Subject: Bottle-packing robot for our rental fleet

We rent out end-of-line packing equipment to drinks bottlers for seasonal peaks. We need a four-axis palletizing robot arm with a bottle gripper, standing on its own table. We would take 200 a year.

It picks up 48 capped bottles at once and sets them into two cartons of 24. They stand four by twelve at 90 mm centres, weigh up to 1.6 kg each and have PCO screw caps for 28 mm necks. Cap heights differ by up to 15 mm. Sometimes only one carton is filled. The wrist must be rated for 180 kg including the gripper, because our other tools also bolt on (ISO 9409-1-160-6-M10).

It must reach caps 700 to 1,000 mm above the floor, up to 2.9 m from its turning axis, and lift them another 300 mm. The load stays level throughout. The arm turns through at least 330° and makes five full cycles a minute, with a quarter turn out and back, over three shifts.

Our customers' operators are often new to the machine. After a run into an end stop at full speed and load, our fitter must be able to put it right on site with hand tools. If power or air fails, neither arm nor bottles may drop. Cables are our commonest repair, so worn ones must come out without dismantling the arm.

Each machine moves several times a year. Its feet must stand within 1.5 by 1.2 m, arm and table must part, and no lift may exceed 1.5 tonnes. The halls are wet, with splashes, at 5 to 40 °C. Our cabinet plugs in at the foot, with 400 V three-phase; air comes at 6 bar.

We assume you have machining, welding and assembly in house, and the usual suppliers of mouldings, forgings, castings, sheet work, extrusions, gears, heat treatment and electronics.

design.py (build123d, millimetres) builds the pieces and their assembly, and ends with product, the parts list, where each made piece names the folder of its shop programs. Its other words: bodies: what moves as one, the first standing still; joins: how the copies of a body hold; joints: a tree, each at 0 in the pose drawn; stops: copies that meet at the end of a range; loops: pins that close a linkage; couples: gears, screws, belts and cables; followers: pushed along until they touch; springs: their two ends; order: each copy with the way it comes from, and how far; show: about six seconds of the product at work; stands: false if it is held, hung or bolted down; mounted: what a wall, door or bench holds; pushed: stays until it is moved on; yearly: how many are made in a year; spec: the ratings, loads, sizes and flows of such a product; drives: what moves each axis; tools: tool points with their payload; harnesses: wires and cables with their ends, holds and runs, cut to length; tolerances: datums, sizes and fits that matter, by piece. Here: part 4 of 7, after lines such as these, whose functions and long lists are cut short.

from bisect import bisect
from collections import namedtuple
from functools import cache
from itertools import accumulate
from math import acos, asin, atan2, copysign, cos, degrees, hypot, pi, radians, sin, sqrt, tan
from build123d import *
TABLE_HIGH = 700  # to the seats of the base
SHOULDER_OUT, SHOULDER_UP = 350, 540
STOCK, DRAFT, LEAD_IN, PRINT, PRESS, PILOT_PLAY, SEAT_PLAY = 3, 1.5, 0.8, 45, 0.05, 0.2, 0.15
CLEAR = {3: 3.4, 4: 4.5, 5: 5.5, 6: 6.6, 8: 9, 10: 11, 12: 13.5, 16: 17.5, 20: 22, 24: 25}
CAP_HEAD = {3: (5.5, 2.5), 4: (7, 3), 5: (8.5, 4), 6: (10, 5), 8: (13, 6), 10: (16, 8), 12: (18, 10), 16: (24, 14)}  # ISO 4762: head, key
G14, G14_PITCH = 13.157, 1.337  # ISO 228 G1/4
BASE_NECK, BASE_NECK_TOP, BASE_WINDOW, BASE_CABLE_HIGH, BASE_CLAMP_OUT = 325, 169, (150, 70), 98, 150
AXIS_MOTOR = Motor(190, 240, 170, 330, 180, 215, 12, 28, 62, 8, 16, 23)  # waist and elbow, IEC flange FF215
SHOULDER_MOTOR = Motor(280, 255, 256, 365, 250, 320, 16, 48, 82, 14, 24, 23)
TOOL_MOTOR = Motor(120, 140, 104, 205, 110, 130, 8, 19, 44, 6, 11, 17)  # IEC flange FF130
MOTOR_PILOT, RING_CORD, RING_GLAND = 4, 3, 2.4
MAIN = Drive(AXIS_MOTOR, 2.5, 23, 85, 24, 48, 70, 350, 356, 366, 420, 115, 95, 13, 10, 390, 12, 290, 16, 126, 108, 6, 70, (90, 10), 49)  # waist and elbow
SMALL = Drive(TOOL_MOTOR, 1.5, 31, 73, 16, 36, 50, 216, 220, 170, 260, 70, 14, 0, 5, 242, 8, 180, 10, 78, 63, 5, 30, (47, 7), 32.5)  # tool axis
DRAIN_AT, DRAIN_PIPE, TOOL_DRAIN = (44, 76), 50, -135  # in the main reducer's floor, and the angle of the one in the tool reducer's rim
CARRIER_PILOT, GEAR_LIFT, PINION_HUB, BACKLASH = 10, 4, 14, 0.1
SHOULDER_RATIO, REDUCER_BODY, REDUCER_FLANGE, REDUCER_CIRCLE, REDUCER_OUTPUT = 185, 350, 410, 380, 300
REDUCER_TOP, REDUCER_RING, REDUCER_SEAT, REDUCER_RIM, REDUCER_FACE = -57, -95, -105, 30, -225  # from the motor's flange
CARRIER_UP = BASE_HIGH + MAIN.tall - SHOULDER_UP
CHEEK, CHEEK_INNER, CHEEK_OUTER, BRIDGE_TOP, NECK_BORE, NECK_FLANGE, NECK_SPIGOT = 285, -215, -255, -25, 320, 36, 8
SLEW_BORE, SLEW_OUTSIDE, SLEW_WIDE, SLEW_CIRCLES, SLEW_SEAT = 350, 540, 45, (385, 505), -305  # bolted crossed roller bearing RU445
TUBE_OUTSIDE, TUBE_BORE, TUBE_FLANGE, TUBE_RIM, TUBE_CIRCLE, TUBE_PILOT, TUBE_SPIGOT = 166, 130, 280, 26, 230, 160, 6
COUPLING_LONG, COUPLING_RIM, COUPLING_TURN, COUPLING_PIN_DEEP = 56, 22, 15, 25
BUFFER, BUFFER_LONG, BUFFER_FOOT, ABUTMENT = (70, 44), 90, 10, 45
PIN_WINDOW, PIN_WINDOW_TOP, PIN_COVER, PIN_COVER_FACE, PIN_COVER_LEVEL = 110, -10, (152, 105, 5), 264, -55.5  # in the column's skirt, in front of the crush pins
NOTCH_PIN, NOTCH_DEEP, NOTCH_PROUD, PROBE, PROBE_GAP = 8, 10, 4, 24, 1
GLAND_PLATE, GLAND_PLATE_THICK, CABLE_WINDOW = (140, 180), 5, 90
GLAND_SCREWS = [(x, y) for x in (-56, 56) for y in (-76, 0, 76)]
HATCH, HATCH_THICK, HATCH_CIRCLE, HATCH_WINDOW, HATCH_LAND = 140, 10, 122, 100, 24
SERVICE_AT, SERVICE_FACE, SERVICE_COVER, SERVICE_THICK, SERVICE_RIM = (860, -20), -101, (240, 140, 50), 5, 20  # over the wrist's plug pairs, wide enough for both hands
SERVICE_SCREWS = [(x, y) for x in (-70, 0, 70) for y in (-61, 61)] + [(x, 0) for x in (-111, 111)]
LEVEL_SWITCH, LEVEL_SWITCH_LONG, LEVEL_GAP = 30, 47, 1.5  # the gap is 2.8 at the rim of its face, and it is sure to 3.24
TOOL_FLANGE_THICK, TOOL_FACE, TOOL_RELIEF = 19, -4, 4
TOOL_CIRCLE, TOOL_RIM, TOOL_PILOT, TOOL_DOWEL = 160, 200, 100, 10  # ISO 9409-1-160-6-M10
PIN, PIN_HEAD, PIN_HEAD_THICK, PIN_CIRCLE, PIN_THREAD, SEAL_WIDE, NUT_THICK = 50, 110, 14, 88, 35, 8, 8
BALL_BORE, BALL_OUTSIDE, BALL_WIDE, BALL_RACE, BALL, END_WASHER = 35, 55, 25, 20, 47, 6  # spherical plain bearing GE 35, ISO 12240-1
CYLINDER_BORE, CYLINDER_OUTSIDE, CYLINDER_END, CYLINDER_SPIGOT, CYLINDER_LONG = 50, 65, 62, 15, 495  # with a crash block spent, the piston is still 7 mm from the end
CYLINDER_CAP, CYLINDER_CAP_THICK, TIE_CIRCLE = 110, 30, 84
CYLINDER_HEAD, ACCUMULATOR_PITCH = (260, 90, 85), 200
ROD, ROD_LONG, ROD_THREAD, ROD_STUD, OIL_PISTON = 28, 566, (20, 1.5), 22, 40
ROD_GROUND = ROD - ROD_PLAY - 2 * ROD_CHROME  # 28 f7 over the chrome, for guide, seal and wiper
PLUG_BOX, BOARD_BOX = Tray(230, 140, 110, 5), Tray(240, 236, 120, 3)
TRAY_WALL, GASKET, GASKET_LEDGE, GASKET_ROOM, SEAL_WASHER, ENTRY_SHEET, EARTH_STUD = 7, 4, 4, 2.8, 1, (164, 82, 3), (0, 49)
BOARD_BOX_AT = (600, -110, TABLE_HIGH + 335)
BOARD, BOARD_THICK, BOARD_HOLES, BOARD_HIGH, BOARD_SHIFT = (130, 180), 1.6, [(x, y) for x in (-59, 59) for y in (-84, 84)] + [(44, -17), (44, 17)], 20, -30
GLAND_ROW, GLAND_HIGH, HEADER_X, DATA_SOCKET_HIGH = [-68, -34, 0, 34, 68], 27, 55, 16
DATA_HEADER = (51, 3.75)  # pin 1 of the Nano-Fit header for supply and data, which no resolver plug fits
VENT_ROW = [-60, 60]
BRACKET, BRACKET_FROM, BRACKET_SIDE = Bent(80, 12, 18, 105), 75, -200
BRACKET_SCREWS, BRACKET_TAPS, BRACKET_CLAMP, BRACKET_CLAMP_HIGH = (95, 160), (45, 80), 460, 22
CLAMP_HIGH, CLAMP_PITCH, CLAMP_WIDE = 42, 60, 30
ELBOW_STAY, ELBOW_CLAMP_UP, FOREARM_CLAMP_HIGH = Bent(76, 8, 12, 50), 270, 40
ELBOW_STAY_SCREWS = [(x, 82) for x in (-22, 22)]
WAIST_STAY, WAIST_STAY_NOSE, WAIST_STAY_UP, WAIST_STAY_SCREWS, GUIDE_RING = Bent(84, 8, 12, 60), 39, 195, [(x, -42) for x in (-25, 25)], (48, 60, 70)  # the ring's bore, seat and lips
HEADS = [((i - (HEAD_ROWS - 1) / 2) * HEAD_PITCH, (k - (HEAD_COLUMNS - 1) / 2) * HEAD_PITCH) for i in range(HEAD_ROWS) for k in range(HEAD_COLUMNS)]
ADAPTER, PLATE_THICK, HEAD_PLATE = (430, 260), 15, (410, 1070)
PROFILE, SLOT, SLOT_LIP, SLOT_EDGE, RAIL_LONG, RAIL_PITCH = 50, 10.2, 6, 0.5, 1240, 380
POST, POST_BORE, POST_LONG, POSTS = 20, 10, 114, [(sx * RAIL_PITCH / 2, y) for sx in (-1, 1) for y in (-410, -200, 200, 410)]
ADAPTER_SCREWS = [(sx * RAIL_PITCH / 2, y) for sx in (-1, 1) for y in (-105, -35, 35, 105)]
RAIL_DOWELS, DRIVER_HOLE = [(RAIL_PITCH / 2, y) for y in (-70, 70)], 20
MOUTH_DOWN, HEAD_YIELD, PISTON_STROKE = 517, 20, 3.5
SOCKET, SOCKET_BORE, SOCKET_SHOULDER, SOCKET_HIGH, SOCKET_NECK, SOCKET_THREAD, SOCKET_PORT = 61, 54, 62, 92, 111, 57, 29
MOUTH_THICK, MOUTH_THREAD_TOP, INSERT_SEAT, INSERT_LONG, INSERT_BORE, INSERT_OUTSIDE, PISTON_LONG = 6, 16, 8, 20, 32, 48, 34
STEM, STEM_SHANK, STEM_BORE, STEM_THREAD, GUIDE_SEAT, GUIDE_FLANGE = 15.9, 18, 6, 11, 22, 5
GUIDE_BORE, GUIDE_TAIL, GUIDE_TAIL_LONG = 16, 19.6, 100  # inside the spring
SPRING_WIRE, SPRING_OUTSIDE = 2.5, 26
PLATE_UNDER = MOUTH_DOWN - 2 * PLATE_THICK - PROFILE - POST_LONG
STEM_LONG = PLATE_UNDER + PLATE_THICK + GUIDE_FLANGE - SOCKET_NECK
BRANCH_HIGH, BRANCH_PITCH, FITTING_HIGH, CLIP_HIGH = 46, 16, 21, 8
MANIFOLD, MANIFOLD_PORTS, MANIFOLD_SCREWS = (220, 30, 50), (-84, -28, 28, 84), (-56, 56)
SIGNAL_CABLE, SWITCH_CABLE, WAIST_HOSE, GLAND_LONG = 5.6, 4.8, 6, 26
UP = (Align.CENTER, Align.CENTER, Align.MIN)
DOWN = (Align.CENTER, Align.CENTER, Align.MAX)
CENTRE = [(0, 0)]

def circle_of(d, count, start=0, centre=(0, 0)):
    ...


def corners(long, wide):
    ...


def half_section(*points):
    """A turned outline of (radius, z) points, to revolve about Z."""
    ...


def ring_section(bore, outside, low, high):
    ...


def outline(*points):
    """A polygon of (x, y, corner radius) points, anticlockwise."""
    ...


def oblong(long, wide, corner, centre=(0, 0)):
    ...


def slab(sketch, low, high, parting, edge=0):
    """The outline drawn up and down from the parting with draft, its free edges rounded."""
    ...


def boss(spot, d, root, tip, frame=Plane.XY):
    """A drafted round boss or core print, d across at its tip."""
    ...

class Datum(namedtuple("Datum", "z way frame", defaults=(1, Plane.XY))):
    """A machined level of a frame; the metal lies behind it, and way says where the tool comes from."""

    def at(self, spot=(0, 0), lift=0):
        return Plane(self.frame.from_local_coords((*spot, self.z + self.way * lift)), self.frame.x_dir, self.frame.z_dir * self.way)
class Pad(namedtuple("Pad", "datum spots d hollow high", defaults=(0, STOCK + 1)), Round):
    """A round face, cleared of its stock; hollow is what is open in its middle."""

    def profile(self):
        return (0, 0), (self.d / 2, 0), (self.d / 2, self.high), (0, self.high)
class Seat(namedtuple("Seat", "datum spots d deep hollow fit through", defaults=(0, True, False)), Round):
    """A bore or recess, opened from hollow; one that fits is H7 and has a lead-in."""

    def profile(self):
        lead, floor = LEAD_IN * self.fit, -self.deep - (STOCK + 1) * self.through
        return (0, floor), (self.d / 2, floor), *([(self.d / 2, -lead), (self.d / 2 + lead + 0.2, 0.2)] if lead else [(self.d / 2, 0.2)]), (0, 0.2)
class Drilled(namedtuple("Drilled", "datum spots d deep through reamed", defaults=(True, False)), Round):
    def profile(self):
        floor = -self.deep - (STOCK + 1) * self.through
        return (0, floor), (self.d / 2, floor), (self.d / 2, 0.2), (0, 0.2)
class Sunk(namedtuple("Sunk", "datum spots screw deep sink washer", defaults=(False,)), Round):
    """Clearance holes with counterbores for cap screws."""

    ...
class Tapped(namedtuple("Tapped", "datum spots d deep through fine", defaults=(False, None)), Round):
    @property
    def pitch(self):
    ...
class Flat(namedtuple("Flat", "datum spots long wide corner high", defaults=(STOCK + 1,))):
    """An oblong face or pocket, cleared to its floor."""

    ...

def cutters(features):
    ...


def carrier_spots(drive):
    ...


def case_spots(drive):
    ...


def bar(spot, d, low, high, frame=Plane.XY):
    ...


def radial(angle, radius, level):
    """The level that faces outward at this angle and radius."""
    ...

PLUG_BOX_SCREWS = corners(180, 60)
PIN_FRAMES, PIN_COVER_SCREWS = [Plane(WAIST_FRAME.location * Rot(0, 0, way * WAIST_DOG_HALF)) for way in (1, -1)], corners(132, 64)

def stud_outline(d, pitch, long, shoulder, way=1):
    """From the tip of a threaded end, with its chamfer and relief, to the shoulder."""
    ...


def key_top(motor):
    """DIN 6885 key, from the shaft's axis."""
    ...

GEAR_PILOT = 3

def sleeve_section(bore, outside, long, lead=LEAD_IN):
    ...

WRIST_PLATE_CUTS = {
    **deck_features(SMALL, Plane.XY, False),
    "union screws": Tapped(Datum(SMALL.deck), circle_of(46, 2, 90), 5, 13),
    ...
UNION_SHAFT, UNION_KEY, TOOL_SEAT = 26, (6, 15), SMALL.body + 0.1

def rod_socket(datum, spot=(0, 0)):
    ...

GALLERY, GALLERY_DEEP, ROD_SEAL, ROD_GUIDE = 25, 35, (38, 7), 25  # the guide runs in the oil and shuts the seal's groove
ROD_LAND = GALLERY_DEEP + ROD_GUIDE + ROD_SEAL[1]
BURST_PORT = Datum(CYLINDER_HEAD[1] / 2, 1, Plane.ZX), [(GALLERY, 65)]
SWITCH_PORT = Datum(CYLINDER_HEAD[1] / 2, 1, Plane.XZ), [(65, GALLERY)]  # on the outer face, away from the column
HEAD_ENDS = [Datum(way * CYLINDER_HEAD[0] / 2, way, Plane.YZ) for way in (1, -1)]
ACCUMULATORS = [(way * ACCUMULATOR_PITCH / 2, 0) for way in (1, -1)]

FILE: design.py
CYLINDER_HEAD_CUTS = {
    "tube seat": Seat(Datum(0, -1), CENTRE, CYLINDER_END, CYLINDER_SPIGOT),
    "oil room": Seat(Datum(CYLINDER_SPIGOT, -1), CENTRE, 48, GALLERY_DEEP - CYLINDER_SPIGOT, fit=False),
    "seal seat": Seat(Datum(GALLERY_DEEP, -1), CENTRE, ROD_SEAL[0], ROD_LAND - GALLERY_DEEP),
    "wiper seat": Seat(Datum(CYLINDER_HEAD[2]), CENTRE, *ROD_SEAL),
    "rod way": Seat(Datum(CYLINDER_HEAD[2] - ROD_SEAL[1]), CENTRE, ROD + 0.3, CYLINDER_HEAD[2] - ROD_SEAL[1] - ROD_LAND, fit=False, through=True),
    "gallery branch": Drilled(*BURST_PORT, 8, CYLINDER_HEAD[1] / 2, False),
    "gallery port 3": Tapped(*BURST_PORT, G14, 13, False, G14_PITCH),
    "switch branch": Drilled(*SWITCH_PORT, 8, CYLINDER_HEAD[1] / 2, False),
    "switch port": Tapped(*SWITCH_PORT, G14, 13, False, G14_PITCH),
    "tie rods": Drilled(Datum(0, -1), circle_of(TIE_CIRCLE, 4, 45), CLEAR[10], CYLINDER_HEAD[2]),
    "accumulator ports": Tapped(Datum(0, -1), ACCUMULATORS, 18, 17, False, 1.5),
    **{f"gallery {k + 1}": Drilled(end, [(0, GALLERY)], 11, 112, False) for k, end in enumerate(HEAD_ENDS)},
    **{f"gallery port {k + 1}": Tapped(end, [(0, GALLERY)], G14, 13, False, G14_PITCH) for k, end in enumerate(HEAD_ENDS)},
}


def make_cylinder_head():
    with BuildPart() as head:
        Box(*CYLINDER_HEAD, align=UP)
        add(cutters(CYLINDER_HEAD_CUTS), mode=Mode.SUBTRACT)
    return head.part


ROD_CUTS = {"piston end": rod_socket(Datum(0, -1)), "eye end": rod_socket(Datum(ROD_LONG))}
ROD_LEAD_IN = [(ROD_GROUND / 2, ROD_LONG - 2), (ROD_GROUND / 2 - 0.45, ROD_LONG)]


def make_piston_rod():
    with BuildPart() as rod:
        revolve(half_section((0, 0), (ROD_GROUND / 2, 0), *ROD_LEAD_IN, (0, ROD_LONG)), Axis.Z)
        add(cutters(ROD_CUTS), mode=Mode.SUBTRACT)
    return rod.part


OIL_GROOVE = (40, 22, 5)
OIL_PISTON_CUTS = {"rod": rod_socket(Datum(OIL_PISTON)), "spanner holes": Drilled(Datum(0, -1), circle_of(34, 2), 6, 8, False)}


def make_oil_piston():
    root, start, wide = OIL_GROOVE
    with BuildPart() as piston:
        Cylinder(CYLINDER_BORE / 2 - 0.05, OIL_PISTON, align=UP)
        chamfer(piston.edges().filter_by(GeomType.CIRCLE), 1)
        add(cutters(OIL_PISTON_CUTS), mode=Mode.SUBTRACT)
        revolve(ring_section(root, CYLINDER_BORE, start, start + wide), Axis.Z, mode=Mode.SUBTRACT)
    return piston.part


# ================================================================ boxes, lids and plates
def lid_spots(tray):
    return corners(tray.long - 20, tray.wide - 20)


def opening_size(tray, more=0):
    return tray.long - 2 * (TRAY_WALL - more), tray.wide - 2 * (TRAY_WALL - more), 38 + more


def tray_opening(tray, more=0):
    return oblong(*opening_size(tray, more))


def tray_casting(tray, posts=()):
    top = tray.high + STOCK
    with BuildPart() as box:
        add(slab(oblong(tray.long, tray.wide, 14), 0, top, top, 4))
        add(slab(tray_opening(tray), TRAY_WALL, top, top, 4), mode=Mode.SUBTRACT)
        for spot in posts:
            add(boss(spot, 8, TRAY_WALL - 1, BOARD_HIGH + STOCK))
    return box.part


def tray_cuts(tray):
    return {"rim": Flat(Datum(tray.high), CENTRE, tray.long + 20, tray.wide + 20, 25), "gasket ledge": Flat(Datum(tray.high - GASKET_ROOM), CENTRE, *opening_size(tray, GASKET_LEDGE), GASKET_ROOM + 0.5),
            "lid screws": Tapped(Datum(tray.high), lid_spots(tray), 5, 15)}


BOARD_POSTS = [(x + BOARD_SHIFT, y) for x, y in BOARD_HOLES]
BRACKET_LEVEL = TABLE_HIGH + SHOULDER_UP + CARRIER_UP + MAIN.deck + STOCK
BOARD_BOX_SCREWS = [(BRACKET_SIDE - BOARD_BOX_AT[1], BRACKET_LEVEL - drop - BOARD_BOX_AT[2]) for drop in BRACKET_TAPS]
GLAND_WALL, VENT_WALL = (Datum(way * (BOARD_BOX.long / 2 - 3), way, Plane.YZ) for way in (1, -1))
PLUG_BOX_CUTS = {**tray_cuts(PLUG_BOX), "base screws": Drilled(Datum(0, -1), PLUG_BOX_SCREWS + [EARTH_STUD], CLEAR[6], TRAY_WALL)}
BOARD_BOX_CUTS = {
    **tray_cuts(BOARD_BOX),
    "posts": Pad(Datum(BOARD_HIGH), BOARD_POSTS, 32),
    "board screws": Tapped(Datum(BOARD_HIGH), BOARD_POSTS, 3, 8),
    "gland faces": Pad(GLAND_WALL, [(y, GLAND_HIGH) for y in GLAND_ROW], 26),
    "gland threads": Tapped(GLAND_WALL, [(y, GLAND_HIGH) for y in GLAND_ROW], 16, TRAY_WALL, True, 1.5),
    "vent faces": Pad(VENT_WALL, [(y, GLAND_HIGH) for y in VENT_ROW], 26),
    "vent threads": Tapped(VENT_WALL, [(y, GLAND_HIGH) for y in VENT_ROW], 16, TRAY_WALL, True, 1.5),
    "bracket screws": Drilled(Datum(0, -1), BOARD_BOX_SCREWS, CLEAR[8], TRAY_WALL),
}


def plug_box_casting():
    with BuildPart() as box:
        add(tray_casting(PLUG_BOX))
        add(slab(oblong(*BASE_WINDOW, 20), -1, TRAY_WALL + 1, TRAY_WALL + 1), mode=Mode.SUBTRACT)
    return box.part


def make_plug_box():
    with BuildPart() as box:
        add(plug_box_casting())
        add(cutters(PLUG_BOX_CUTS), mode=Mode.SUBTRACT)
    return box.part


def make_board_box():
    with BuildPart() as box:
        add(tray_casting(BOARD_BOX, BOARD_POSTS))
        add(cutters(BOARD_BOX_CUTS), mode=Mode.SUBTRACT)
    return box.part


def lid(tray, opening=None):
    with BuildPart() as part:
        extrude(oblong(tray.long, tray.wide, 14), amount=tray.lid)
        with Locations(*lid_spots(tray)):
            Hole(CLEAR[5] / 2)
        if opening:
            extrude(opening, amount=tray.lid, mode=Mode.SUBTRACT)
    return part.part


POWER_SOCKET, POWER_CUTOUT, POWER_SCREWS = (0, 24), (112, 35), corners(130, 32)  # heavy-duty bulkhead housing, size 24B
SIGNAL_SOCKETS, AIR_INLET, INLET_PORTS = [(-46, -26), (46, -26), (-82, -26)], (0, -26), {1: -5, 2: 5}


def make_plug_box_lid():
    with BuildSketch() as holes:
        with Locations(POWER_SOCKET):
            RectangleRounded(*POWER_CUTOUT, 3)
        with Locations(*SIGNAL_SOCKETS, AIR_INLET):
            Circle(10.2)
    with BuildPart() as part:
        add(lid(PLUG_BOX, holes.sketch))
        add(cutters(PLUG_LID_CUTS), mode=Mode.SUBTRACT)
    return part.part


PLUG_LID_CUTS = {"socket screws": Tapped(Datum(PLUG_BOX.lid), [(POWER_SOCKET[0] + x, POWER_SOCKET[1] + y) for x, y in POWER_SCREWS], 4, PLUG_BOX.lid, True)}


def make_board_box_lid():
    return lid(BOARD_BOX)


def gasket(tray):
    """Closed-cell foam on a ledge inside the screws; the lid seats on the rim and squeezes it 30 %."""
    with BuildPart() as part:
        extrude(tray_opening(tray, GASKET_LEDGE - 0.3), amount=GASKET)
        extrude(tray_opening(tray), amount=GASKET, mode=Mode.SUBTRACT)
    return part.part


def make_plug_box_gasket():
    return gasket(PLUG_BOX)


def make_board_box_gasket():
    return gasket(BOARD_BOX)


ENTRY_HOLES = {"supply 1": ((-27, 15), 13), "supply 2": ((-9, 15), 13), "supply 3": ((9, 15), 13), "supply 4": ((26, 15), 10),
               "data in": ((-28, -16), SIGNAL_CABLE), **{f"air in {k}": ((x, -16), WAIST_HOSE) for k, x in INLET_PORTS.items()}, "valves in": ((28, -16), SIGNAL_CABLE), "level in": ((-48, -16), SWITCH_CABLE)}


def make_cable_entry_sheet():
    """Shuts the plug box off from the open base; each hole hugs one cable."""
    with BuildPart() as sheet:
        extrude(oblong(*ENTRY_SHEET[:2], 26), amount=ENTRY_SHEET[2])
        for spot, d in ENTRY_HOLES.values():
            with Locations(spot):
                Hole(d / 2)
    return sheet.part

def make_resolver_board():
    with BuildPart() as board:
        Box(*BOARD, BOARD_THICK, align=UP)
        with Locations(*BOARD_HOLES):
            Hole(1.6)
        with Locations(*[(HEADER_X + 4.32, y + side * 2.35) for y in GLAND_ROW if y for side in (1, -1)]):  # pegs of the Micro-Fit headers
            Hole(1.5)
        with Locations(*[(DATA_HEADER[0] + 9.68, side * DATA_HEADER[1]) for side in (1, -1)]):  # pegs of the Nano-Fit header
            Hole(0.85)
    return board.part


BRACKET_LONG = BOARD_BOX_AT[0] - BRACKET_FROM
BRACKET_CUTS = {"box screws": Tapped(Datum(BRACKET_LONG, 1, Plane.YZ), [(0, -drop) for drop in BRACKET_TAPS], 8, BRACKET.thick, True),
                "clamp screws": Tapped(Datum(BRACKET.thick), circle_of(CLAMP_PITCH, 2, 0, (BRACKET_CLAMP - BRACKET_FROM, 0)), 6, BRACKET.thick, True)}


def bent_bar(long, size):
    wide, thick, bend, drop = size
    with BuildPart() as part:
        extrude(Plane.XZ * outline((0, 0, 0), (long - thick, 0, bend), (long - thick, -drop, 0), (long, -drop, 0), (long, thick, bend + thick), (0, thick, 0)), amount=wide / 2, both=True)
    return part.part


def make_box_bracket():
    with BuildPart() as bracket:
        add(bent_bar(BRACKET_LONG, BRACKET))
        with Locations(*[(x - BRACKET_FROM, 0) for x in BRACKET_SCREWS]):
            Hole(CLEAR[12] / 2)
        add(cutters(BRACKET_CUTS), mode=Mode.SUBTRACT)
    return bracket.part


CONDUIT_THREAD = 63


def make_gland_plate():
    with BuildPart() as plate:
        extrude(oblong(*GLAND_PLATE, 12), amount=GLAND_PLATE_THICK)
        Hole(CONDUIT_THREAD / 2 + 0.25)
        with Locations(*GLAND_SCREWS):
            Hole(CLEAR[6] / 2)
    return plate.part


CLAMP_HATCH_CUTS = {"clamp screws": Tapped(Datum(0, -1), circle_of(CLAMP_PITCH, 2, 90), 6, HATCH_THICK, True)}
GLAND_HATCH_CUTS = {"gland thread": Tapped(Datum(HATCH_THICK), CENTRE, 32, HATCH_THICK, True, 1.5)}
HATCH_SCREWS = Drilled(Datum(HATCH_THICK), circle_of(HATCH_CIRCLE, 6), CLEAR[6], HATCH_THICK)


def hatch(cuts):
    with BuildPart() as plate:
        Cylinder(HATCH / 2, HATCH_THICK, align=UP)
        add(HATCH_SCREWS.cutters() + cutters(cuts), mode=Mode.SUBTRACT)
    return plate.part


def make_clamp_hatch():
    return hatch(CLAMP_HATCH_CUTS)


def make_gland_hatch():
    return hatch(GLAND_HATCH_CUTS)


def make_pin_cover():
    """Shuts a window in the column's skirt."""
    with BuildPart() as cover:
        extrude(oblong(*PIN_COVER[:2], 12), amount=PIN_COVER[2])
        with Locations(*PIN_COVER_SCREWS):
            Hole(CLEAR[6] / 2)
    return cover.part


def make_service_cover():
    with BuildPart() as cover:
        extrude(oblong(*SERVICE_COVER), amount=SERVICE_THICK)
        with Locations(*SERVICE_SCREWS):
            Hole(CLEAR[6] / 2)
    return cover.part


STAY_LONG, STAY_BACK = ELBOW_CLAMP_UP + CLAMP_WIDE / 2, CLAMP_HIGH + ELBOW_STAY.thick
STAY_CUTS = {"clamp screws": Tapped(Datum(ELBOW_STAY.thick), circle_of(CLAMP_PITCH, 2, 90, (CLAMP_WIDE / 2, 0)), 6, ELBOW_STAY.thick, True),
             "foot screws": Drilled(Datum(STAY_LONG, 1, Plane.YZ), [(x, STAY_BACK - y) for x, y in ELBOW_STAY_SCREWS], CLEAR[8], ELBOW_STAY.thick)}


def make_elbow_stay():
    """Holds the wrist bundle on the elbow's axis."""
    with BuildPart() as stay:
        add(bent_bar(STAY_LONG, ELBOW_STAY))
        add(cutters(STAY_CUTS), mode=Mode.SUBTRACT)
    return stay.part


WAIST_STAY_LONG = WAIST_STAY_NOSE - CHEEK_INNER
WAIST_STAY_CUTS = {"foot screws": Drilled(Datum(WAIST_STAY_LONG, 1, Plane.YZ), WAIST_STAY_SCREWS, CLEAR[8], WAIST_STAY.thick)}


def make_waist_stay():
    """Its ring keeps the waist bundle upright on the axis, and lets it turn."""
    with BuildPart() as stay:
        add(bent_bar(WAIST_STAY_LONG, WAIST_STAY))
        with Locations((WAIST_STAY_NOSE, 0)):
            Hole(GUIDE_RING[1] / 2)
        add(cutters(WAIST_STAY_CUTS), mode=Mode.SUBTRACT)
    return stay.part


# ================================================================ gripper frame
ADAPTER_FLOOR = PLATE_THICK + TOOL_FACE
ADAPTER_CUTS = {
    "flange pilot": Seat(Datum(PLATE_THICK), CENTRE, TOOL_RIM + SEAT_PLAY, -TOOL_FACE),
    "union way": Seat(Datum(ADAPTER_FLOOR), CENTRE, TOOL_PILOT, ADAPTER_FLOOR, fit=False, through=True),
    "flange screws": Drilled(Datum(ADAPTER_FLOOR), circle_of(TOOL_CIRCLE, 6, 30), CLEAR[10], ADAPTER_FLOOR),
    "dowel": Drilled(Datum(ADAPTER_FLOOR), [(TOOL_CIRCLE / 2, 0)], TOOL_DOWEL, ADAPTER_FLOOR, reamed=True),
    "rail bolts": Tapped(Datum(PLATE_THICK), ADAPTER_SCREWS, 8, PLATE_THICK, True),
    "rail dowels": Drilled(Datum(PLATE_THICK), RAIL_DOWELS, TOOL_DOWEL, PLATE_THICK, reamed=True),
}
HEAD_PLATE_CUTS = {
    "guides": Tapped(Datum(PLATE_THICK), HEADS, GUIDE_SEAT, PLATE_THICK, True, 1.5),
    "posts": Drilled(Datum(PLATE_THICK), POSTS, CLEAR[8], PLATE_THICK),
    "driver holes": Drilled(Datum(PLATE_THICK), ADAPTER_SCREWS, DRIVER_HOLE, PLATE_THICK),
}


def make_adapter_plate():
    with BuildPart() as plate:
        extrude(oblong(*ADAPTER, 12), amount=PLATE_THICK)
        add(cutters(ADAPTER_CUTS), mode=Mode.SUBTRACT)
    return plate.part


def make_head_plate():
    with BuildPart() as plate:
        extrude(oblong(*HEAD_PLATE, 20), amount=PLATE_THICK)
        add(cutters(HEAD_PLATE_CUTS), mode=Mode.SUBTRACT)
    return plate.part


def profile_points():
    """50 x 50 structural profile with four 10 mm T-slots."""
    half, lip = PROFILE / 2, PROFILE / 2 - SLOT_LIP
    side = [(half, 2 - half), (half, -SLOT / 2 - SLOT_EDGE), (half - SLOT_EDGE, -SLOT / 2), (lip, -SLOT / 2), (lip, -10.2), (lip - 4.5, -10.2), (lip - 8, -6.7)]
    side += [(x, -y) for x, y in side[::-1]]
    return [(x * c - y * s, x * s + y * c) for c, s in ((1, 0), (0, 1), (-1, 0), (0, -1)) for x, y in side]


PROFILE_VOIDS = [((0, 0), 10)] + [(spot, 7) for spot in corners(36, 36)]
BEAM_LONG = RAIL_PITCH + PROFILE
BEAM_CUTS = {"bolts": Drilled(Datum(PROFILE / 2, 1, Plane.YZ), [(0, way * RAIL_PITCH / 2) for way in (1, -1)], CLEAR[8], PROFILE)}
RAIL_CUTS = {"bolts": Drilled(Datum(PROFILE / 2, 1, Plane.ZX), [(y, 0) for x, y in ADAPTER_SCREWS if x > 0], CLEAR[8], PROFILE)}


def profile(long):
    with BuildPart() as part:
        with BuildSketch():
            Polygon(*profile_points(), align=None)
            for spot, d in PROFILE_VOIDS:
                with Locations(spot):
                    Circle(d / 2, mode=Mode.SUBTRACT)
        extrude(amount=long / 2, both=True)
    return part.part


def make_rail():
    with BuildPart() as rail:
        add(profile(RAIL_LONG))
        add(cutters(RAIL_CUTS), mode=Mode.SUBTRACT)
    return rail.part


def make_cross_beam():
    with BuildPart() as beam:
        add(profile(BEAM_LONG))
        add(cutters(BEAM_CUTS), mode=Mode.SUBTRACT)
    return beam.part


def make_post():
    with BuildPart() as post:
        revolve(sleeve_section(POST_BORE, POST, POST_LONG), Axis.Z)
    return post.part


MANIFOLD_GALLERY, MANIFOLD_SCREW_UP = 12, PROFILE / 2
MANIFOLD_CUTS = {
    **{f"gallery {k + 1}": Drilled(Datum(way * MANIFOLD[0] / 2, way, Plane.YZ), [(0, MANIFOLD_GALLERY)], 11.8, MANIFOLD[0] / 2 + 2, False) for k, way in enumerate((1, -1))},
    **{f"end port {k + 1}": Tapped(Datum(way * MANIFOLD[0] / 2, way, Plane.YZ), [(0, MANIFOLD_GALLERY)], G14, 13, False, G14_PITCH) for k, way in enumerate((1, -1))},
    "risers": Drilled(Datum(MANIFOLD[2]), [(x, 0) for x in MANIFOLD_PORTS], 8, MANIFOLD[2] - MANIFOLD_GALLERY, False),
    "outlets": Tapped(Datum(MANIFOLD[2]), [(x, 0) for x in MANIFOLD_PORTS], G14, 11, False, G14_PITCH),
    "screws": Drilled(Datum(MANIFOLD[1] / 2, 1, Plane.XZ), [(x, MANIFOLD_SCREW_UP) for x in MANIFOLD_SCREWS], CLEAR[8], MANIFOLD[1]),
}


def make_manifold():
    with BuildPart() as manifold:
        Box(*MANIFOLD, align=UP)
        add(cutters(MANIFOLD_CUTS), mode=Mode.SUBTRACT)
    return manifold.part


# ================================================================ gripper head, from its mouth up
STEM_STOP = PLATE_UNDER - GUIDE_TAIL_LONG - SOCKET_NECK - HEAD_YIELD
STEM_JOURNAL = [(STEM / 2, STEM_LONG), (STEM / 2, STEM_STOP), (STEM_SHANK / 2, STEM_STOP)]


GUIDE_TOP = PLATE_THICK + GUIDE_FLANGE
GUIDE_RIM, GUIDE_MOUTH = [(14, PLATE_THICK), (14, GUIDE_TOP - 1), (13, GUIDE_TOP)], [(GUIDE_BORE / 2 + 0.3, -GUIDE_TAIL_LONG), (GUIDE_BORE / 2, 0.3 - GUIDE_TAIL_LONG)]
GUIDE_FOOT = (GUIDE_TAIL / 2, -GUIDE_TAIL_LONG)


def make_guide_bush():
    """Screwed into the head plate, since the stem's shoulder strikes it from below; its length keeps the mouth within 0.3 mm."""
    with BuildPart() as bush:
        revolve(half_section(*GUIDE_MOUTH[::-1], GUIDE_FOOT, *stud_outline(GUIDE_SEAT, 1.5, PLATE_THICK, PLATE_THICK, -1), *GUIDE_RIM, (GUIDE_BORE / 2, GUIDE_TOP)), Axis.Z)
    return bush.part


def make_stem():
    with BuildPart() as stem:
        revolve(half_section((STEM_BORE / 2, -SOCKET_PORT), *stud_outline(G14, G14_PITCH, SOCKET_PORT, 0, -1), (STEM_SHANK / 2, 0), *STEM_JOURNAL[::-1],
                             *stud_outline(G14, G14_PITCH, STEM_THREAD, STEM_LONG)[::-1], (STEM_BORE / 2, STEM_LONG + STEM_THREAD)), Axis.Z)
    return stem.part


PISTON_FOOT = INSERT_SEAT + INSERT_LONG
PISTON_TOP = PISTON_FOOT + PISTON_LONG
SOCKET_OUTSIDE = [(SOCKET / 2 + 0.3, MOUTH_THICK, 0), (SOCKET / 2 - 0.3, SOCKET_SHOULDER, 10), (9.7, SOCKET_HIGH - 8, 2), (9.3, SOCKET_HIGH, 0), (STEM_SHANK / 2, SOCKET_NECK, 0)]
SOCKET_RELIEF = (SOCKET_THREAD + 0.4, MOUTH_THREAD_TOP, 3)
SOCKET_LEAD_IN = [(SOCKET_BORE / 2 + 0.7, MOUTH_THREAD_TOP + 3), (SOCKET_BORE / 2, MOUTH_THREAD_TOP + 5.6)]  # 15 degrees, for the piston's O-ring


def make_socket():
    d, start, wide = SOCKET_RELIEF
    with BuildPart() as socket:
        revolve(Plane.XZ * outline(*SOCKET_OUTSIDE, (0, SOCKET_NECK, 0), (0, MOUTH_THICK, 0)), Axis.Z)
        for z, reach, thick in ((SOCKET_HIGH - 11.5, SPRING_OUTSIDE / 2 + 0.4, 2), (SOCKET_HIGH, SPRING_OUTSIDE / 2, 1.4)):  # ribs that seat the spring
            with BuildSketch(Plane.XY.offset(z)):
                for angle in (0, 90):
                    Rectangle(2 * reach, thick, angle)
        loft()
        revolve(half_section((0, MOUTH_THICK), (SOCKET_LEAD_IN[0][0], MOUTH_THICK), *SOCKET_LEAD_IN, (SOCKET_BORE / 2, PISTON_TOP), (SOCKET_BORE / 2 - 1.8, PISTON_TOP),
                             (G14 / 2, SOCKET_NECK - SOCKET_PORT), (G14 / 2, SOCKET_NECK), (0, SOCKET_NECK)), Axis.Z, mode=Mode.SUBTRACT)
        Cylinder(SOCKET_THREAD / 2, start, align=UP, mode=Mode.SUBTRACT)
        with Locations((0, 0, start)):
            Cylinder(d / 2, wide, align=UP, mode=Mode.SUBTRACT)
    return socket.part


MOUTH_SLEEVE = PISTON_FOOT - PISTON_STROKE
MOUTH_INSIDE = [(INSERT_OUTSIDE / 2 + 0.4, MOUTH_SLEEVE), (INSERT_OUTSIDE / 2 - 0.2, MOUTH_SLEEVE - 2), (INSERT_OUTSIDE / 2 - 0.2, INSERT_SEAT), (17.6, INSERT_SEAT), (17.5, INSERT_SEAT - 2), (25, 0)]
MOUTH_RIM = [(SOCKET / 2 + 0.3, 0), (SOCKET / 2 + 0.3, MOUTH_THICK)]
MOUTH_OUTSIDE = [*stud_outline(SOCKET_THREAD, 1.5, MOUTH_THREAD_TOP - MOUTH_THICK, MOUTH_THICK)[::-1], (SOCKET_BORE / 2 - 0.2, MOUTH_THREAD_TOP), (SOCKET_BORE / 2 - 0.2, MOUTH_SLEEVE)]


def make_mouth_ring():
    with BuildPart() as ring:
        revolve(half_section(*MOUTH_RIM, *MOUTH_OUTSIDE, *MOUTH_INSIDE), Axis.Z)
    return ring.part


def make_insert():
    """Squeezed by the piston, it closes on a 28 mm PCO bottle cap."""
    with BuildPart() as insert:
        revolve(sleeve_section(INSERT_BORE, INSERT_OUTSIDE, INSERT_LONG, 1), Axis.Z)
    return insert.part


AIR_GROOVE = (SOCKET_BORE - 4.2, 10, 3.4)


def air_piston_section():
    radius = SOCKET_BORE / 2 - 0.2
    return half_section((0, 0), (radius, 0), (radius - 0.32, PISTON_LONG - 0.5), (radius - 0.8, PISTON_LONG), (23.4, PISTON_LONG), (23, 5), (22, 4), (0, 4))


def make_air_piston():
    root, start, wide = AIR_GROOVE
    with BuildPart() as piston:
        revolve(air_piston_section(), Axis.Z)
        revolve(ring_section(root, SOCKET_BORE, start, start + wide), Axis.Z, mode=Mode.SUBTRACT)
    return piston.part


SPRING_LONG = PLATE_UNDER - SOCKET_HIGH


def make_head_spring():  # the room that its coils take
    with BuildPart() as spring:
        revolve(ring_section(SPRING_OUTSIDE - 2 * SPRING_WIRE, SPRING_OUTSIDE, 0, SPRING_LONG), Axis.Z)
    return spring.part


# ================================================================ bought: servo motors, flange on z = 0 and shaft toward -z
def motor_sockets(motor):
    """Mouths of the power and resolver sockets; those of the shoulder motor are turned aside."""
    z, out = (motor.body + motor.long) / 2, motor.cap_d / 2
    if motor is SHOULDER_MOTOR:
        return [Plane((out + 38, 45, z + side * 25), (1, 0, 0), (0, 1, 0)) for side in (-1, 1)]
    return [Plane((out + motor.socket, side * motor.socket, z), (0, 1, 0), (1, 0, 0)) for side in (-1, 1)]


def motor_stack(motor):
    """Stator diameter, rotor diameter, and where the stack begins and ends."""
    return round(0.84 * motor.square), round(0.48 * motor.square), round(0.2 * motor.body), round(0.84 * motor.body)


def make_motor_housing(motor):
    stator, _, low, high = motor_stack(motor)
    wall = motor.square / 24
    with BuildPart() as housing:
        extrude(oblong(motor.square, motor.square, motor.square / 10), amount=motor.body)
        chamfer(housing.faces().sort_by(Axis.Z)[-1].edges(), wall / 2)
        with BuildSketch(Plane.XY.offset(motor.flange)):
            with PolarLocations(motor.circle / 2 - 1.2 * motor.screw, 4, 45):
                Rectangle(motor.square, motor.square, align=(Align.MIN, Align.CENTER))
        extrude(amount=motor.body, mode=Mode.SUBTRACT)
        for seam in (low, high):  # where the end shields meet the stator
            with BuildSketch(Plane.XY.offset(seam)):
                Rectangle(motor.square, motor.square)
                Rectangle(motor.square - 3, motor.square - 3, mode=Mode.SUBTRACT)
            extrude(amount=2, mode=Mode.SUBTRACT)
        revolve(Plane.XZ * outline((0, motor.body, 0), (motor.cap_d / 2, motor.body, 0), (motor.cap_d / 2, motor.long, 2 * wall), (0, motor.long, 0)), Axis.Z)
        Cylinder(motor.pilot / 2, MOTOR_PILOT, align=DOWN)
        if motor is SHOULDER_MOTOR:
            with Locations((motor.cap_d / 2 + 24, 0, (motor.body + motor.long) / 2 - 2)):
                Box(72, 56, 88)
            revolve(Plane.XZ * outline((0, motor.long, 0), (28, motor.long, 0), (28, motor.long + 6, 3), (0, motor.long + 6, 0)), Axis.Z)  # cap over the shaft's release square
        for socket in motor_sockets(motor):
            add(bar((0, 0), motor.socket, -1.5 * motor.socket, 0, socket))
        with PolarLocations(motor.circle / 2, 4, 45):
            Hole(CLEAR[motor.screw] / 2)
        revolve(half_section((0, -MOTOR_PILOT), (motor.shaft / 2 + 4.05, -MOTOR_PILOT), (motor.shaft / 2 + 4.05, low - wall), (stator / 2, low - wall), (stator / 2, high + wall), (motor.shaft / 2 + 4.05, high + wall),
                             (motor.shaft / 2 + 4.05, motor.body), (motor.cap_d / 2 - 1.5 * wall, motor.body), (motor.cap_d / 2 - 1.5 * wall, motor.long - wall), (0, motor.long - wall)), Axis.Z, mode=Mode.SUBTRACT)
    return housing.part


def make_motor_stator(motor):
    stator, rotor, low, high = motor_stack(motor)
    with BuildPart() as part:
        revolve(ring_section(rotor + 2, stator, low, high), Axis.Z)
    return part.part


def make_motor_rotor(motor):
    _, rotor, low, high = motor_stack(motor)
    shaft, shoulder = motor.shaft / 2, -motor.shaft_long + {AXIS_MOTOR: MAIN.wide + PINION_HUB, TOOL_MOTOR: SMALL.wide + PINION_HUB, SHOULDER_MOTOR: 64}[motor] - (4 if motor is AXIS_MOTOR else 2)
    with BuildPart() as part:
        revolve(half_section((0, -motor.shaft_long), (shaft - 1, -motor.shaft_long), (shaft, 1 - motor.shaft_long), (shaft, shoulder), (shaft + 4, shoulder), (shaft + 4, low), (rotor / 2, low), (rotor / 2, high),
                             (shaft + 4, high), (shaft + 4, motor.body - 1), (shaft - 2, motor.body - 1), (shaft - 2, motor.long - motor.square / 20), (0, motor.long - motor.square / 20)), Axis.Z)
        with Locations((0, 0, 2 - motor.shaft_long)):
            Box(key_top(motor), motor.key - 0.04, motor.shaft_long + shoulder - 4, align=(Align.MIN, Align.CENTER, Align.MIN))
    return part.part


def make_motor_brake(motor):
    with BuildPart() as part:
        revolve(ring_section(motor.shaft - 3, 0.8 * motor.cap_d, motor.body, (motor.body + motor.long) / 2), Axis.Z)
    return part.part


def make_motor_resolver(motor):
    top = motor.long - motor.square / 24
    with BuildPart() as part:
        revolve(ring_section(motor.shaft - 3, motor.shaft + 30, top - 22, top), Axis.Z)
    return part.part


# ================================================================ bought: cycloidal reducers, their discs and pins undrawn
def carrier_cuts(drive):
    return {"deck screws": Tapped(Datum(0), carrier_spots(drive), drive.carrier_screw, 2 * drive.carrier_screw)}


def input_cuts(drive):
    return {"gear screws": Tapped(Datum(GEAR_LIFT + GEAR_PILOT), circle_of(drive.gear_circle, 8), drive.gear_screw, 14)}


def case_cuts(drive):
    """With the oil drain at the floor: downward in the main reducer, outward in the tool's, which has the gripper under it."""
    rim = radial(TOOL_DRAIN, drive.flange / 2 - 1, drive.rim / 2 - drive.tall)
    drain = {"drain": Tapped(Datum(-2 - drive.tall, -1), [DRAIN_AT], 10, 10, True, 1)} if drive is MAIN else {
        "drain face": Pad(rim, CENTRE, 16), "drain": Tapped(rim, CENTRE, 10, 10, False, 1), "drain way": Drilled(rim, CENTRE, 6, (drive.flange - drive.pin_ring) / 2 + 10, False)}
    return {"screws": Sunk(Datum(drive.rim - drive.tall), case_spots(drive), drive.case_screw, drive.rim, drive.sink), **drain}


def make_reducer_case(drive):
    with BuildPart() as case:
        revolve(ring_section(drive.body - 50, drive.body, -drive.tall - drive.spigot, -20), Axis.Z)
        chamfer(case.edges().group_by(Axis.Z)[0].sort_by(SortBy.RADIUS)[-1], 1)
        revolve(ring_section(drive.body, drive.flange, -drive.tall, drive.rim - drive.tall), Axis.Z)
        revolve(ring_section(drive.tube + 1, drive.body - 50, 2 - drive.tall, 8 - drive.tall), Axis.Z)
        Cylinder(drive.pin_ring / 2, drive.tall - 8, align=DOWN, mode=Mode.SUBTRACT)
        if drive is MAIN:
            add(bar(DRAIN_AT, 20, -2 - drive.tall, 2 - drive.tall))
        add(cutters(case_cuts(drive)), mode=Mode.SUBTRACT)
    return case.part


def make_reducer_carrier(drive):
    with BuildPart() as carrier:
        Cylinder(drive.carrier / 2, 19.8, align=DOWN)
        chamfer(carrier.edges().sort_by(Axis.Z)[-1], 1)
        add(bar((0, 0), drive.pin_ring - 0.1, 9 - drive.tall, -19.8))
        Hole(drive.input / 2 + 0.05)
        revolve(ring_section(drive.carrier - 2 * RING_GLAND, drive.carrier, -7, -3), Axis.Z, mode=Mode.SUBTRACT)
        add(cutters(carrier_cuts(drive)), mode=Mode.SUBTRACT)
    return carrier.part


def make_reducer_input(drive):
    with BuildPart() as shaft:
        revolve(ring_section(drive.tube + 6, drive.input, 9 - drive.tall, GEAR_LIFT + GEAR_PILOT), Axis.Z)
        chamfer(shaft.edges().group_by(Axis.Z)[-1], 0.6)
        add(cutters(input_cuts(drive)), mode=Mode.SUBTRACT)
    return shaft.part


OUTPUT_CUTS = {"pilot": Seat(Datum(REDUCER_FACE, -1), CENTRE, TUBE_PILOT, TUBE_SPIGOT + 2), "tube screws": Tapped(Datum(REDUCER_FACE, -1), circle_of(TUBE_CIRCLE, 12), 16, 28)}
INPUT_BEARING = (110, -120, -100)


def make_shoulder_reducer_case():
    with BuildPart() as case:
        revolve(ring_section(REDUCER_OUTPUT + 0.1, REDUCER_BODY, REDUCER_FACE + 8, REDUCER_TOP), Axis.Z)
        chamfer(case.edges().group_by(Axis.Z)[-1].sort_by(SortBy.RADIUS)[-1], 1)
        revolve(ring_section(REDUCER_BODY, REDUCER_FLANGE, REDUCER_SEAT - REDUCER_RIM, REDUCER_SEAT), Axis.Z)
        revolve(ring_section(REDUCER_BODY - 2 * RING_GLAND, REDUCER_BODY, REDUCER_RING - 2, REDUCER_RING + 2), Axis.Z, mode=Mode.SUBTRACT)
        with PolarLocations(REDUCER_CIRCLE / 2, 16):
            Hole(CLEAR[12] / 2)
    return case.part


def make_shoulder_reducer_output():
    with BuildPart() as output:
        revolve(ring_section(72.1, REDUCER_OUTPUT, REDUCER_FACE, REDUCER_TOP - 3), Axis.Z)
        add(bar((0, 0), INPUT_BEARING[0] + 0.1, *INPUT_BEARING[1:]), mode=Mode.SUBTRACT)
        add(cutters(OUTPUT_CUTS), mode=Mode.SUBTRACT)
    return output.part


def make_shoulder_reducer_input():
    with BuildPart() as shaft:
        add([bar((0, 0), 72, REDUCER_FACE + 40, -20), bar((0, 0), *INPUT_BEARING)])
        Cylinder(SHOULDER_MOTOR.shaft / 2, SHOULDER_MOTOR.shaft_long + 3, align=DOWN, mode=Mode.SUBTRACT)
        Box(key_top(SHOULDER_MOTOR) + 0.3, SHOULDER_MOTOR.key, SHOULDER_MOTOR.shaft_long, align=(Align.MIN, Align.CENTER, Align.MAX), mode=Mode.SUBTRACT)
    return shaft.part


COUPLING_CUTS = {
    "driving screws": Sunk(Datum(0, -1), circle_of(TUBE_CIRCLE, 12), 16, COUPLING_LONG, COUPLING_LONG - COUPLING_RIM),
    "driven screws": Tapped(Datum(0, -1), circle_of(TUBE_CIRCLE, 12, COUPLING_TURN), 16, TUBE_RIM, True),
}


def make_disc_coupling():  # the two flanges and the pack of discs between them are one piece
    """One at each end of the torque tube, so that the reducer's bearings and the shoulder bearing don't fight."""
    with BuildPart() as coupling:
        revolve(ring_section(TUBE_BORE, TUBE_PILOT - PILOT_PLAY, -TUBE_SPIGOT, COUPLING_LONG + TUBE_SPIGOT), Axis.Z)
        chamfer(coupling.edges().filter_by(GeomType.CIRCLE), LEAD_IN)
        revolve(ring_section(TUBE_BORE, TUBE_FLANGE, 0, COUPLING_LONG), Axis.Z)
        revolve(ring_section(TUBE_FLANGE - 12, TUBE_FLANGE, TUBE_RIM, COUPLING_LONG - COUPLING_RIM), Axis.Z, mode=Mode.SUBTRACT)
        add(cutters(COUPLING_CUTS), mode=Mode.SUBTRACT)
    return coupling.part


# ================================================================ bought: bearings and seals
SLEW_SPLIT = sum(SLEW_CIRCLES) / 2
SLEW_INNER_CUTS = {"cheek screws": Tapped(Datum(SLEW_WIDE), circle_of(SLEW_CIRCLES[0], 24), 12, SLEW_WIDE, True)}
SLEW_OUTER_CUTS = {"hub screws": Sunk(Datum(SLEW_WIDE), circle_of(SLEW_CIRCLES[1], 24), 12, SLEW_WIDE, 13)}


def make_slew_ring(bore, outside, cuts):
    with BuildPart() as ring:
        revolve(sleeve_section(bore, outside, SLEW_WIDE, 1), Axis.Z)
        add(cutters(cuts), mode=Mode.SUBTRACT)
    return ring.part


def make_bearing_cup(outside, wide):
    rim = outside / 2
    with BuildPart() as cup:
        revolve(half_section((rim - 2.1 - wide / 4, 0), (rim - 1, 0), (rim, 1), (rim, wide), (rim - 2.1, wide)), Axis.Z)
    return cup.part


def make_bearing_cone(bore, outside, wide, cup):
    race = outside / 2 - 2.15 - cup / 4
    with BuildPart() as cone:
        revolve(half_section((bore / 2, 0), (bore / 2 + 4, 0), (race + 0.5, 2), (race + (wide - 3) / 4, wide - 3), (bore / 2 + 7, wide - 3), (bore / 2 + 7, wide), (bore / 2 + 1, wide), (bore / 2, wide - 1)), Axis.Z)
    return cone.part


def make_ring(bore, outside, thick):
    """Seals and washers."""
    with BuildPart() as ring:
        revolve(ring_section(bore, outside, 0, thick), Axis.Z)
    return ring.part


def make_lip_seal(bore, outside, thick):  # drawn at its seat's size, without the 0.3 that it is pressed in by
    with BuildPart() as seal:
        revolve(half_section((bore / 2 + 1, thick), (bore / 2, 2), (bore / 2 + 1, 1), (bore / 2 + 3, 1), (bore / 2 + 3, thick - 2), (outside / 2 - 2, thick - 2), (outside / 2 - 2, 0), (outside / 2 - 0.5, 0), (outside / 2, 1), (outside / 2, thick)), Axis.Z)
    return seal.part


def make_o_ring(bore, cord):
    with BuildPart() as ring:
        Torus((bore + cord) / 2, cord / 2)
    return ring.part


def make_circlip(groove, thick):
    with BuildPart() as clip:
        revolve(ring_section(groove - 10, groove - 0.1, -thick, 0), Axis.Z, 340)
    return clip.part


def make_eye_bearing_race():
    with BuildPart() as race:
        Cylinder(BALL_OUTSIDE / 2, BALL_RACE)
        chamfer(race.edges().filter_by(GeomType.CIRCLE), 1)
        Sphere(BALL / 2 + 0.05, mode=Mode.SUBTRACT)
    return race.part


def make_eye_bearing_ball():
    with BuildPart() as ball:
        Sphere(BALL / 2)
        revolve(ring_section(BALL_BORE, BALL_OUTSIDE, -BALL_WIDE / 2, BALL_WIDE / 2), Axis.Z, mode=Mode.INTERSECT)
    return ball.part


# ================================================================ bought: fasteners
def hexagon(flats):
    with BuildSketch() as sketch:
        RegularPolygon(flats / 2, 6, major_radius=False)
    return sketch.sketch


def make_cap_screw(d, long):
    head, key = CAP_HEAD[d]
    with BuildPart() as screw:
        revolve(half_section((0, -long), (d / 2 - 0.6, -long), (d / 2, 0.6 - long), (d / 2, 0), (head / 2, 0), (head / 2, 0.9 * d), (0.44 * head, d), (0, d)), Axis.Z)
        extrude(Pos(0, 0, 0.45 * d) * hexagon(key), amount=d, mode=Mode.SUBTRACT)
    return screw.part


def make_set_screw(d, long):
    with BuildPart() as screw:
        Cylinder(d / 2, long, align=DOWN)
        chamfer(screw.edges().sort_by(Axis.Z)[0], 0.6)
        extrude(hexagon(d / 2), amount=-d / 2, mode=Mode.SUBTRACT)
    return screw.part


def make_drain_plug():
    with BuildPart() as plug:
        revolve(half_section((0, -8), (4.4, -8), (5, -7.4), (5, 0), (6.5, 0), (6.5, 3), (0, 3)), Axis.Z)
        extrude(Pos(0, 0, -2) * hexagon(5), amount=5, mode=Mode.SUBTRACT)
    return plug.part


def make_hex_part(flats, high, d=0, long=0, bore=0, top=()):
    """A hexagon on z = 0 with a shank below, a turned outline above and a bore: bolts, nuts, plugs, glands and fittings."""
    with BuildPart() as part:
        extrude(hexagon(flats), amount=high)
        if d:
            Cylinder(d / 2, long, align=DOWN)
            chamfer(part.edges().sort_by(Axis.Z)[0], 0.6)
        if top:
            revolve(Plane.XZ * outline((0, high, 0), (top[0][0], high, 0), *top, (0, top[-1][1], 0)), Axis.Z)
        if bore:
            Hole(bore / 2)
    return part.part


def make_flange_bolt(long):
    with BuildPart() as bolt:
        add(make_hex_part(13, 8, 8, long))
        Cylinder(9, 1.5, align=UP)
    return bolt.part


def make_dowel(d, long):  # m6 in a reamed H7 hole, drawn at the nominal size
    with BuildPart() as pin:
        Cylinder(d / 2, long, align=UP)
        chamfer(pin.edges().filter_by(GeomType.CIRCLE), d / 10)
    return pin.part


def make_diamond_pin(d, long, free):
    """Its shank is pressed in; its free end is relieved along x, the line to the round pin."""
    with BuildPart() as pin:
        add([make_dowel(d, long), make_dowel(d + PRESS, long - free)])
        with BuildSketch(Plane.XY.offset(long - free)):
            Circle(d)
            Polygon((0.35 * d, 0), (0, 0.75 * d), (-0.35 * d, 0), (0, -0.75 * d), align=None, mode=Mode.SUBTRACT)
        extrude(amount=free, mode=Mode.SUBTRACT)
    return pin.part


def make_lock_nut():
    with BuildPart() as nut:
        revolve(ring_section(PIN_THREAD, 52, 0, NUT_THICK), Axis.Z)
        with PolarLocations(26, 4):
            Box(4, 5, NUT_THICK, align=UP, mode=Mode.SUBTRACT)
    return nut.part


def make_slot_nut():
    """The profile's face is z = 0 and its slot runs along y."""
    with BuildPart() as nut:
        with BuildSketch(Plane.XZ):
            Polygon((0, -1), (4.9, -1), (4.9, -SLOT_LIP), (9.8, -SLOT_LIP), (9.8, -SLOT_LIP - 4), (6.8, -SLOT_LIP - 7), (0, -SLOT_LIP - 7), align=None)
            mirror(about=Plane.YZ)
        extrude(amount=11, both=True)
        Hole(4)
    return nut.part


# ================================================================ bought: fittings, clamps, sockets and pneumatics
def make_buffer(size, long):
    with BuildPart() as buffer:
        extrude(oblong(*size, 4), amount=long)
        chamfer(buffer.faces().sort_by(Axis.Z)[-1].edges(), 3)
        add(Sunk(Datum(long), CENTRE, 12, long, long - BUFFER_FOOT).cutters(), mode=Mode.SUBTRACT)
    return buffer.part


def make_level_switch():
    """Its sensing face is z = 0."""
    with BuildPart() as switch:
        Cylinder(LEVEL_SWITCH / 2, LEVEL_SWITCH_LONG, align=UP)
        chamfer(switch.edges().filter_by(GeomType.CIRCLE), 1)
        Cylinder(6, LEVEL_SWITCH_LONG + 12, align=UP)
    return switch.part


def make_drain_pipe():
    with BuildPart() as pipe:
        add(make_hex_part(14, DRAIN_PIPE, 10, 8, 6))
        add(bar((0, 0), 10, DRAIN_PIPE - 10, DRAIN_PIPE), mode=Mode.SUBTRACT)
    return pipe.part


def make_cartridge(flats, d, cap, probe):
    """Its spring holds the probe back until the zeroing tool presses it."""
    with BuildPart() as cartridge:
        add(make_hex_part(flats, 8, d, 16, top=(cap,)))
        revolve(half_section((0, 0), (0, -probe), (0.3, -probe), (2, 2 - probe), (2, 0)), Axis.Z)
    return cartridge.part


def make_notch_pin():
    with BuildPart() as pin:
        add(Pos(0, 0, -NOTCH_DEEP) * make_dowel(NOTCH_PIN + PRESS, NOTCH_DEEP + NOTCH_PROUD))
        with BuildSketch(Plane.YZ):
            Polygon((0, NOTCH_PROUD - 2), (2, NOTCH_PROUD), (-2, NOTCH_PROUD), align=None)
        extrude(amount=NOTCH_PIN, both=True, mode=Mode.SUBTRACT)
    return pin.part


def make_cable_clamp(bore, high):
    # The bundle runs along y; the two halves that its screws draw shut are one block
    with BuildPart() as clamp:
        extrude(oblong(CLAMP_PITCH + 18, CLAMP_WIDE, 6), amount=high + 26)
        add(bar((0, high), bore, -CLAMP_WIDE, CLAMP_WIDE, Plane.XZ), mode=Mode.SUBTRACT)
        with GridLocations(CLAMP_PITCH, 0, 2, 1):
            Hole(CLEAR[6] / 2)
    return clamp.part


def make_guide_ring():
    (bore, seat, lip), thick = (d / 2 for d in GUIDE_RING), WAIST_STAY.thick
    with BuildPart() as ring:
        revolve(Plane.XZ * outline((bore, -5, 6), (lip, -5, 2), (lip, 0, 0), (seat, 0, 0), (seat, thick, 0), (lip, thick, 0), (lip, thick + 5, 2), (bore, thick + 5, 6)), Axis.Z)
    return ring.part


def make_hose_clip():
    """Its foot wedges in a profile's slot, which runs along y."""
    with BuildPart() as clip:
        with BuildSketch(Plane.XZ):
            add(oblong(18, 2 * CLIP_HIGH, 3, (0, CLIP_HIGH)))
            Rectangle(SLOT, SLOT_LIP, align=(Align.CENTER, Align.MAX))
            with Locations((0, -SLOT_LIP)):
                Rectangle(SLOT + 4, 2.5, align=(Align.CENTER, Align.MAX))
            with Locations((0, CLIP_HIGH)):
                Circle(5, mode=Mode.SUBTRACT)
        extrude(amount=5, both=True)
    return clip.part


EARTH_COLLAR = 10


def make_earth_stud():
    return make_hex_part(10, EARTH_COLLAR, 6, 18, top=((3, EARTH_COLLAR + 9, 0.5),))


def make_power_socket():
    with BuildPart() as socket:
        extrude(oblong(140, 43, 4), amount=5)
        extrude(oblong(120, 43, 4), amount=29)
        extrude(oblong(POWER_CUTOUT[0] - 1, POWER_CUTOUT[1] - 1, 3), amount=-14)
        extrude(Pos(0, 0, 14) * oblong(*POWER_CUTOUT, 3), amount=15, mode=Mode.SUBTRACT)
        with Locations(*POWER_SCREWS):
            Hole(CLEAR[4] / 2)
    return socket.part


def make_air_inlet():
    with BuildPart() as inlet:
        add(make_hex_part(27, 20, 20, 16))
        add([bar((0, 0), 8, -4, 20), bar((0, 0), 15, -8, -4), *[bar((x, 0), 4.5, -16, -8) for x in INLET_PORTS.values()]], mode=Mode.SUBTRACT)
    return inlet.part


UNION_TOP, UNION_FOOT, UNION_FLANGE = SMALL.deck + 30, -SMALL.tall - TOOL_FLANGE_THICK - 54, 5
UNION_SOCKET, UNION_PORT = (-5, 9, UNION_TOP + 10), (-5, -8, UNION_TOP)
ROTOR_PORT, ROTOR_STEP, ROTOR_SOCKET = radial(-60, 9, UNION_FOOT + 27), radial(-110, 3, UNION_FOOT + 7), (8, 9)  # M8 socket, IEC 61076-2-104
ROTOR_CUTS = {"port face": Pad(ROTOR_PORT, CENTRE, 21), "port": Tapped(ROTOR_PORT, CENTRE, G14, 11, False, G14_PITCH), "step": Flat(ROTOR_STEP, CENTRE, 18, 30, 1, 11)}

def make_union_stator():
    with BuildPart() as stator:
        revolve(half_section((9.05, -60), (SMALL.tube / 2 - 1, -60), (SMALL.tube / 2 - 0.06, -58), (SMALL.tube / 2 - 0.06, SMALL.deck), (17, SMALL.deck), (17, UNION_TOP), (0, UNION_TOP), (0, 40), (12, 40), (12, 30), (9.05, 30)), Axis.Z)
        extrude(Pos(0, 0, SMALL.deck) * oblong(24, 60, 11), amount=UNION_FLANGE)
        with Locations(UNION_SOCKET):
            Cylinder(6, UNION_SOCKET[2] - UNION_TOP, align=DOWN)
        with Locations(*WRIST_PLATE_CUTS["union screws"].spots):
            Hole(CLEAR[5] / 2)
    return stator.part


def make_union_rotor():
    shaft, (wide, out) = (UNION_SHAFT - PILOT_PLAY) / 2, UNION_KEY
    with BuildPart() as rotor:
        revolve(half_section((0, UNION_FOOT), (shaft - 1, UNION_FOOT), (shaft, UNION_FOOT + 1), (shaft, -60.2), (9, -60.2), (9, 30), (11.9, 30), (11.9, 39.95), (0, 39.95)), Axis.Z)
        with Locations((0, 0, -SMALL.tall - SMALL.spigot)):
            Box(out - 0.7, wide - 0.1, TOOL_FLANGE_THICK, align=(Align.MIN, Align.CENTER, Align.MAX))
        add(cutters(ROTOR_CUTS), mode=Mode.SUBTRACT)
        add(bar((0, 0), ROTOR_SOCKET[0], 0, ROTOR_SOCKET[1], ROTOR_STEP.at()))  # on its step it stays within the shaft, which has to pass the reducer
    return rotor.part
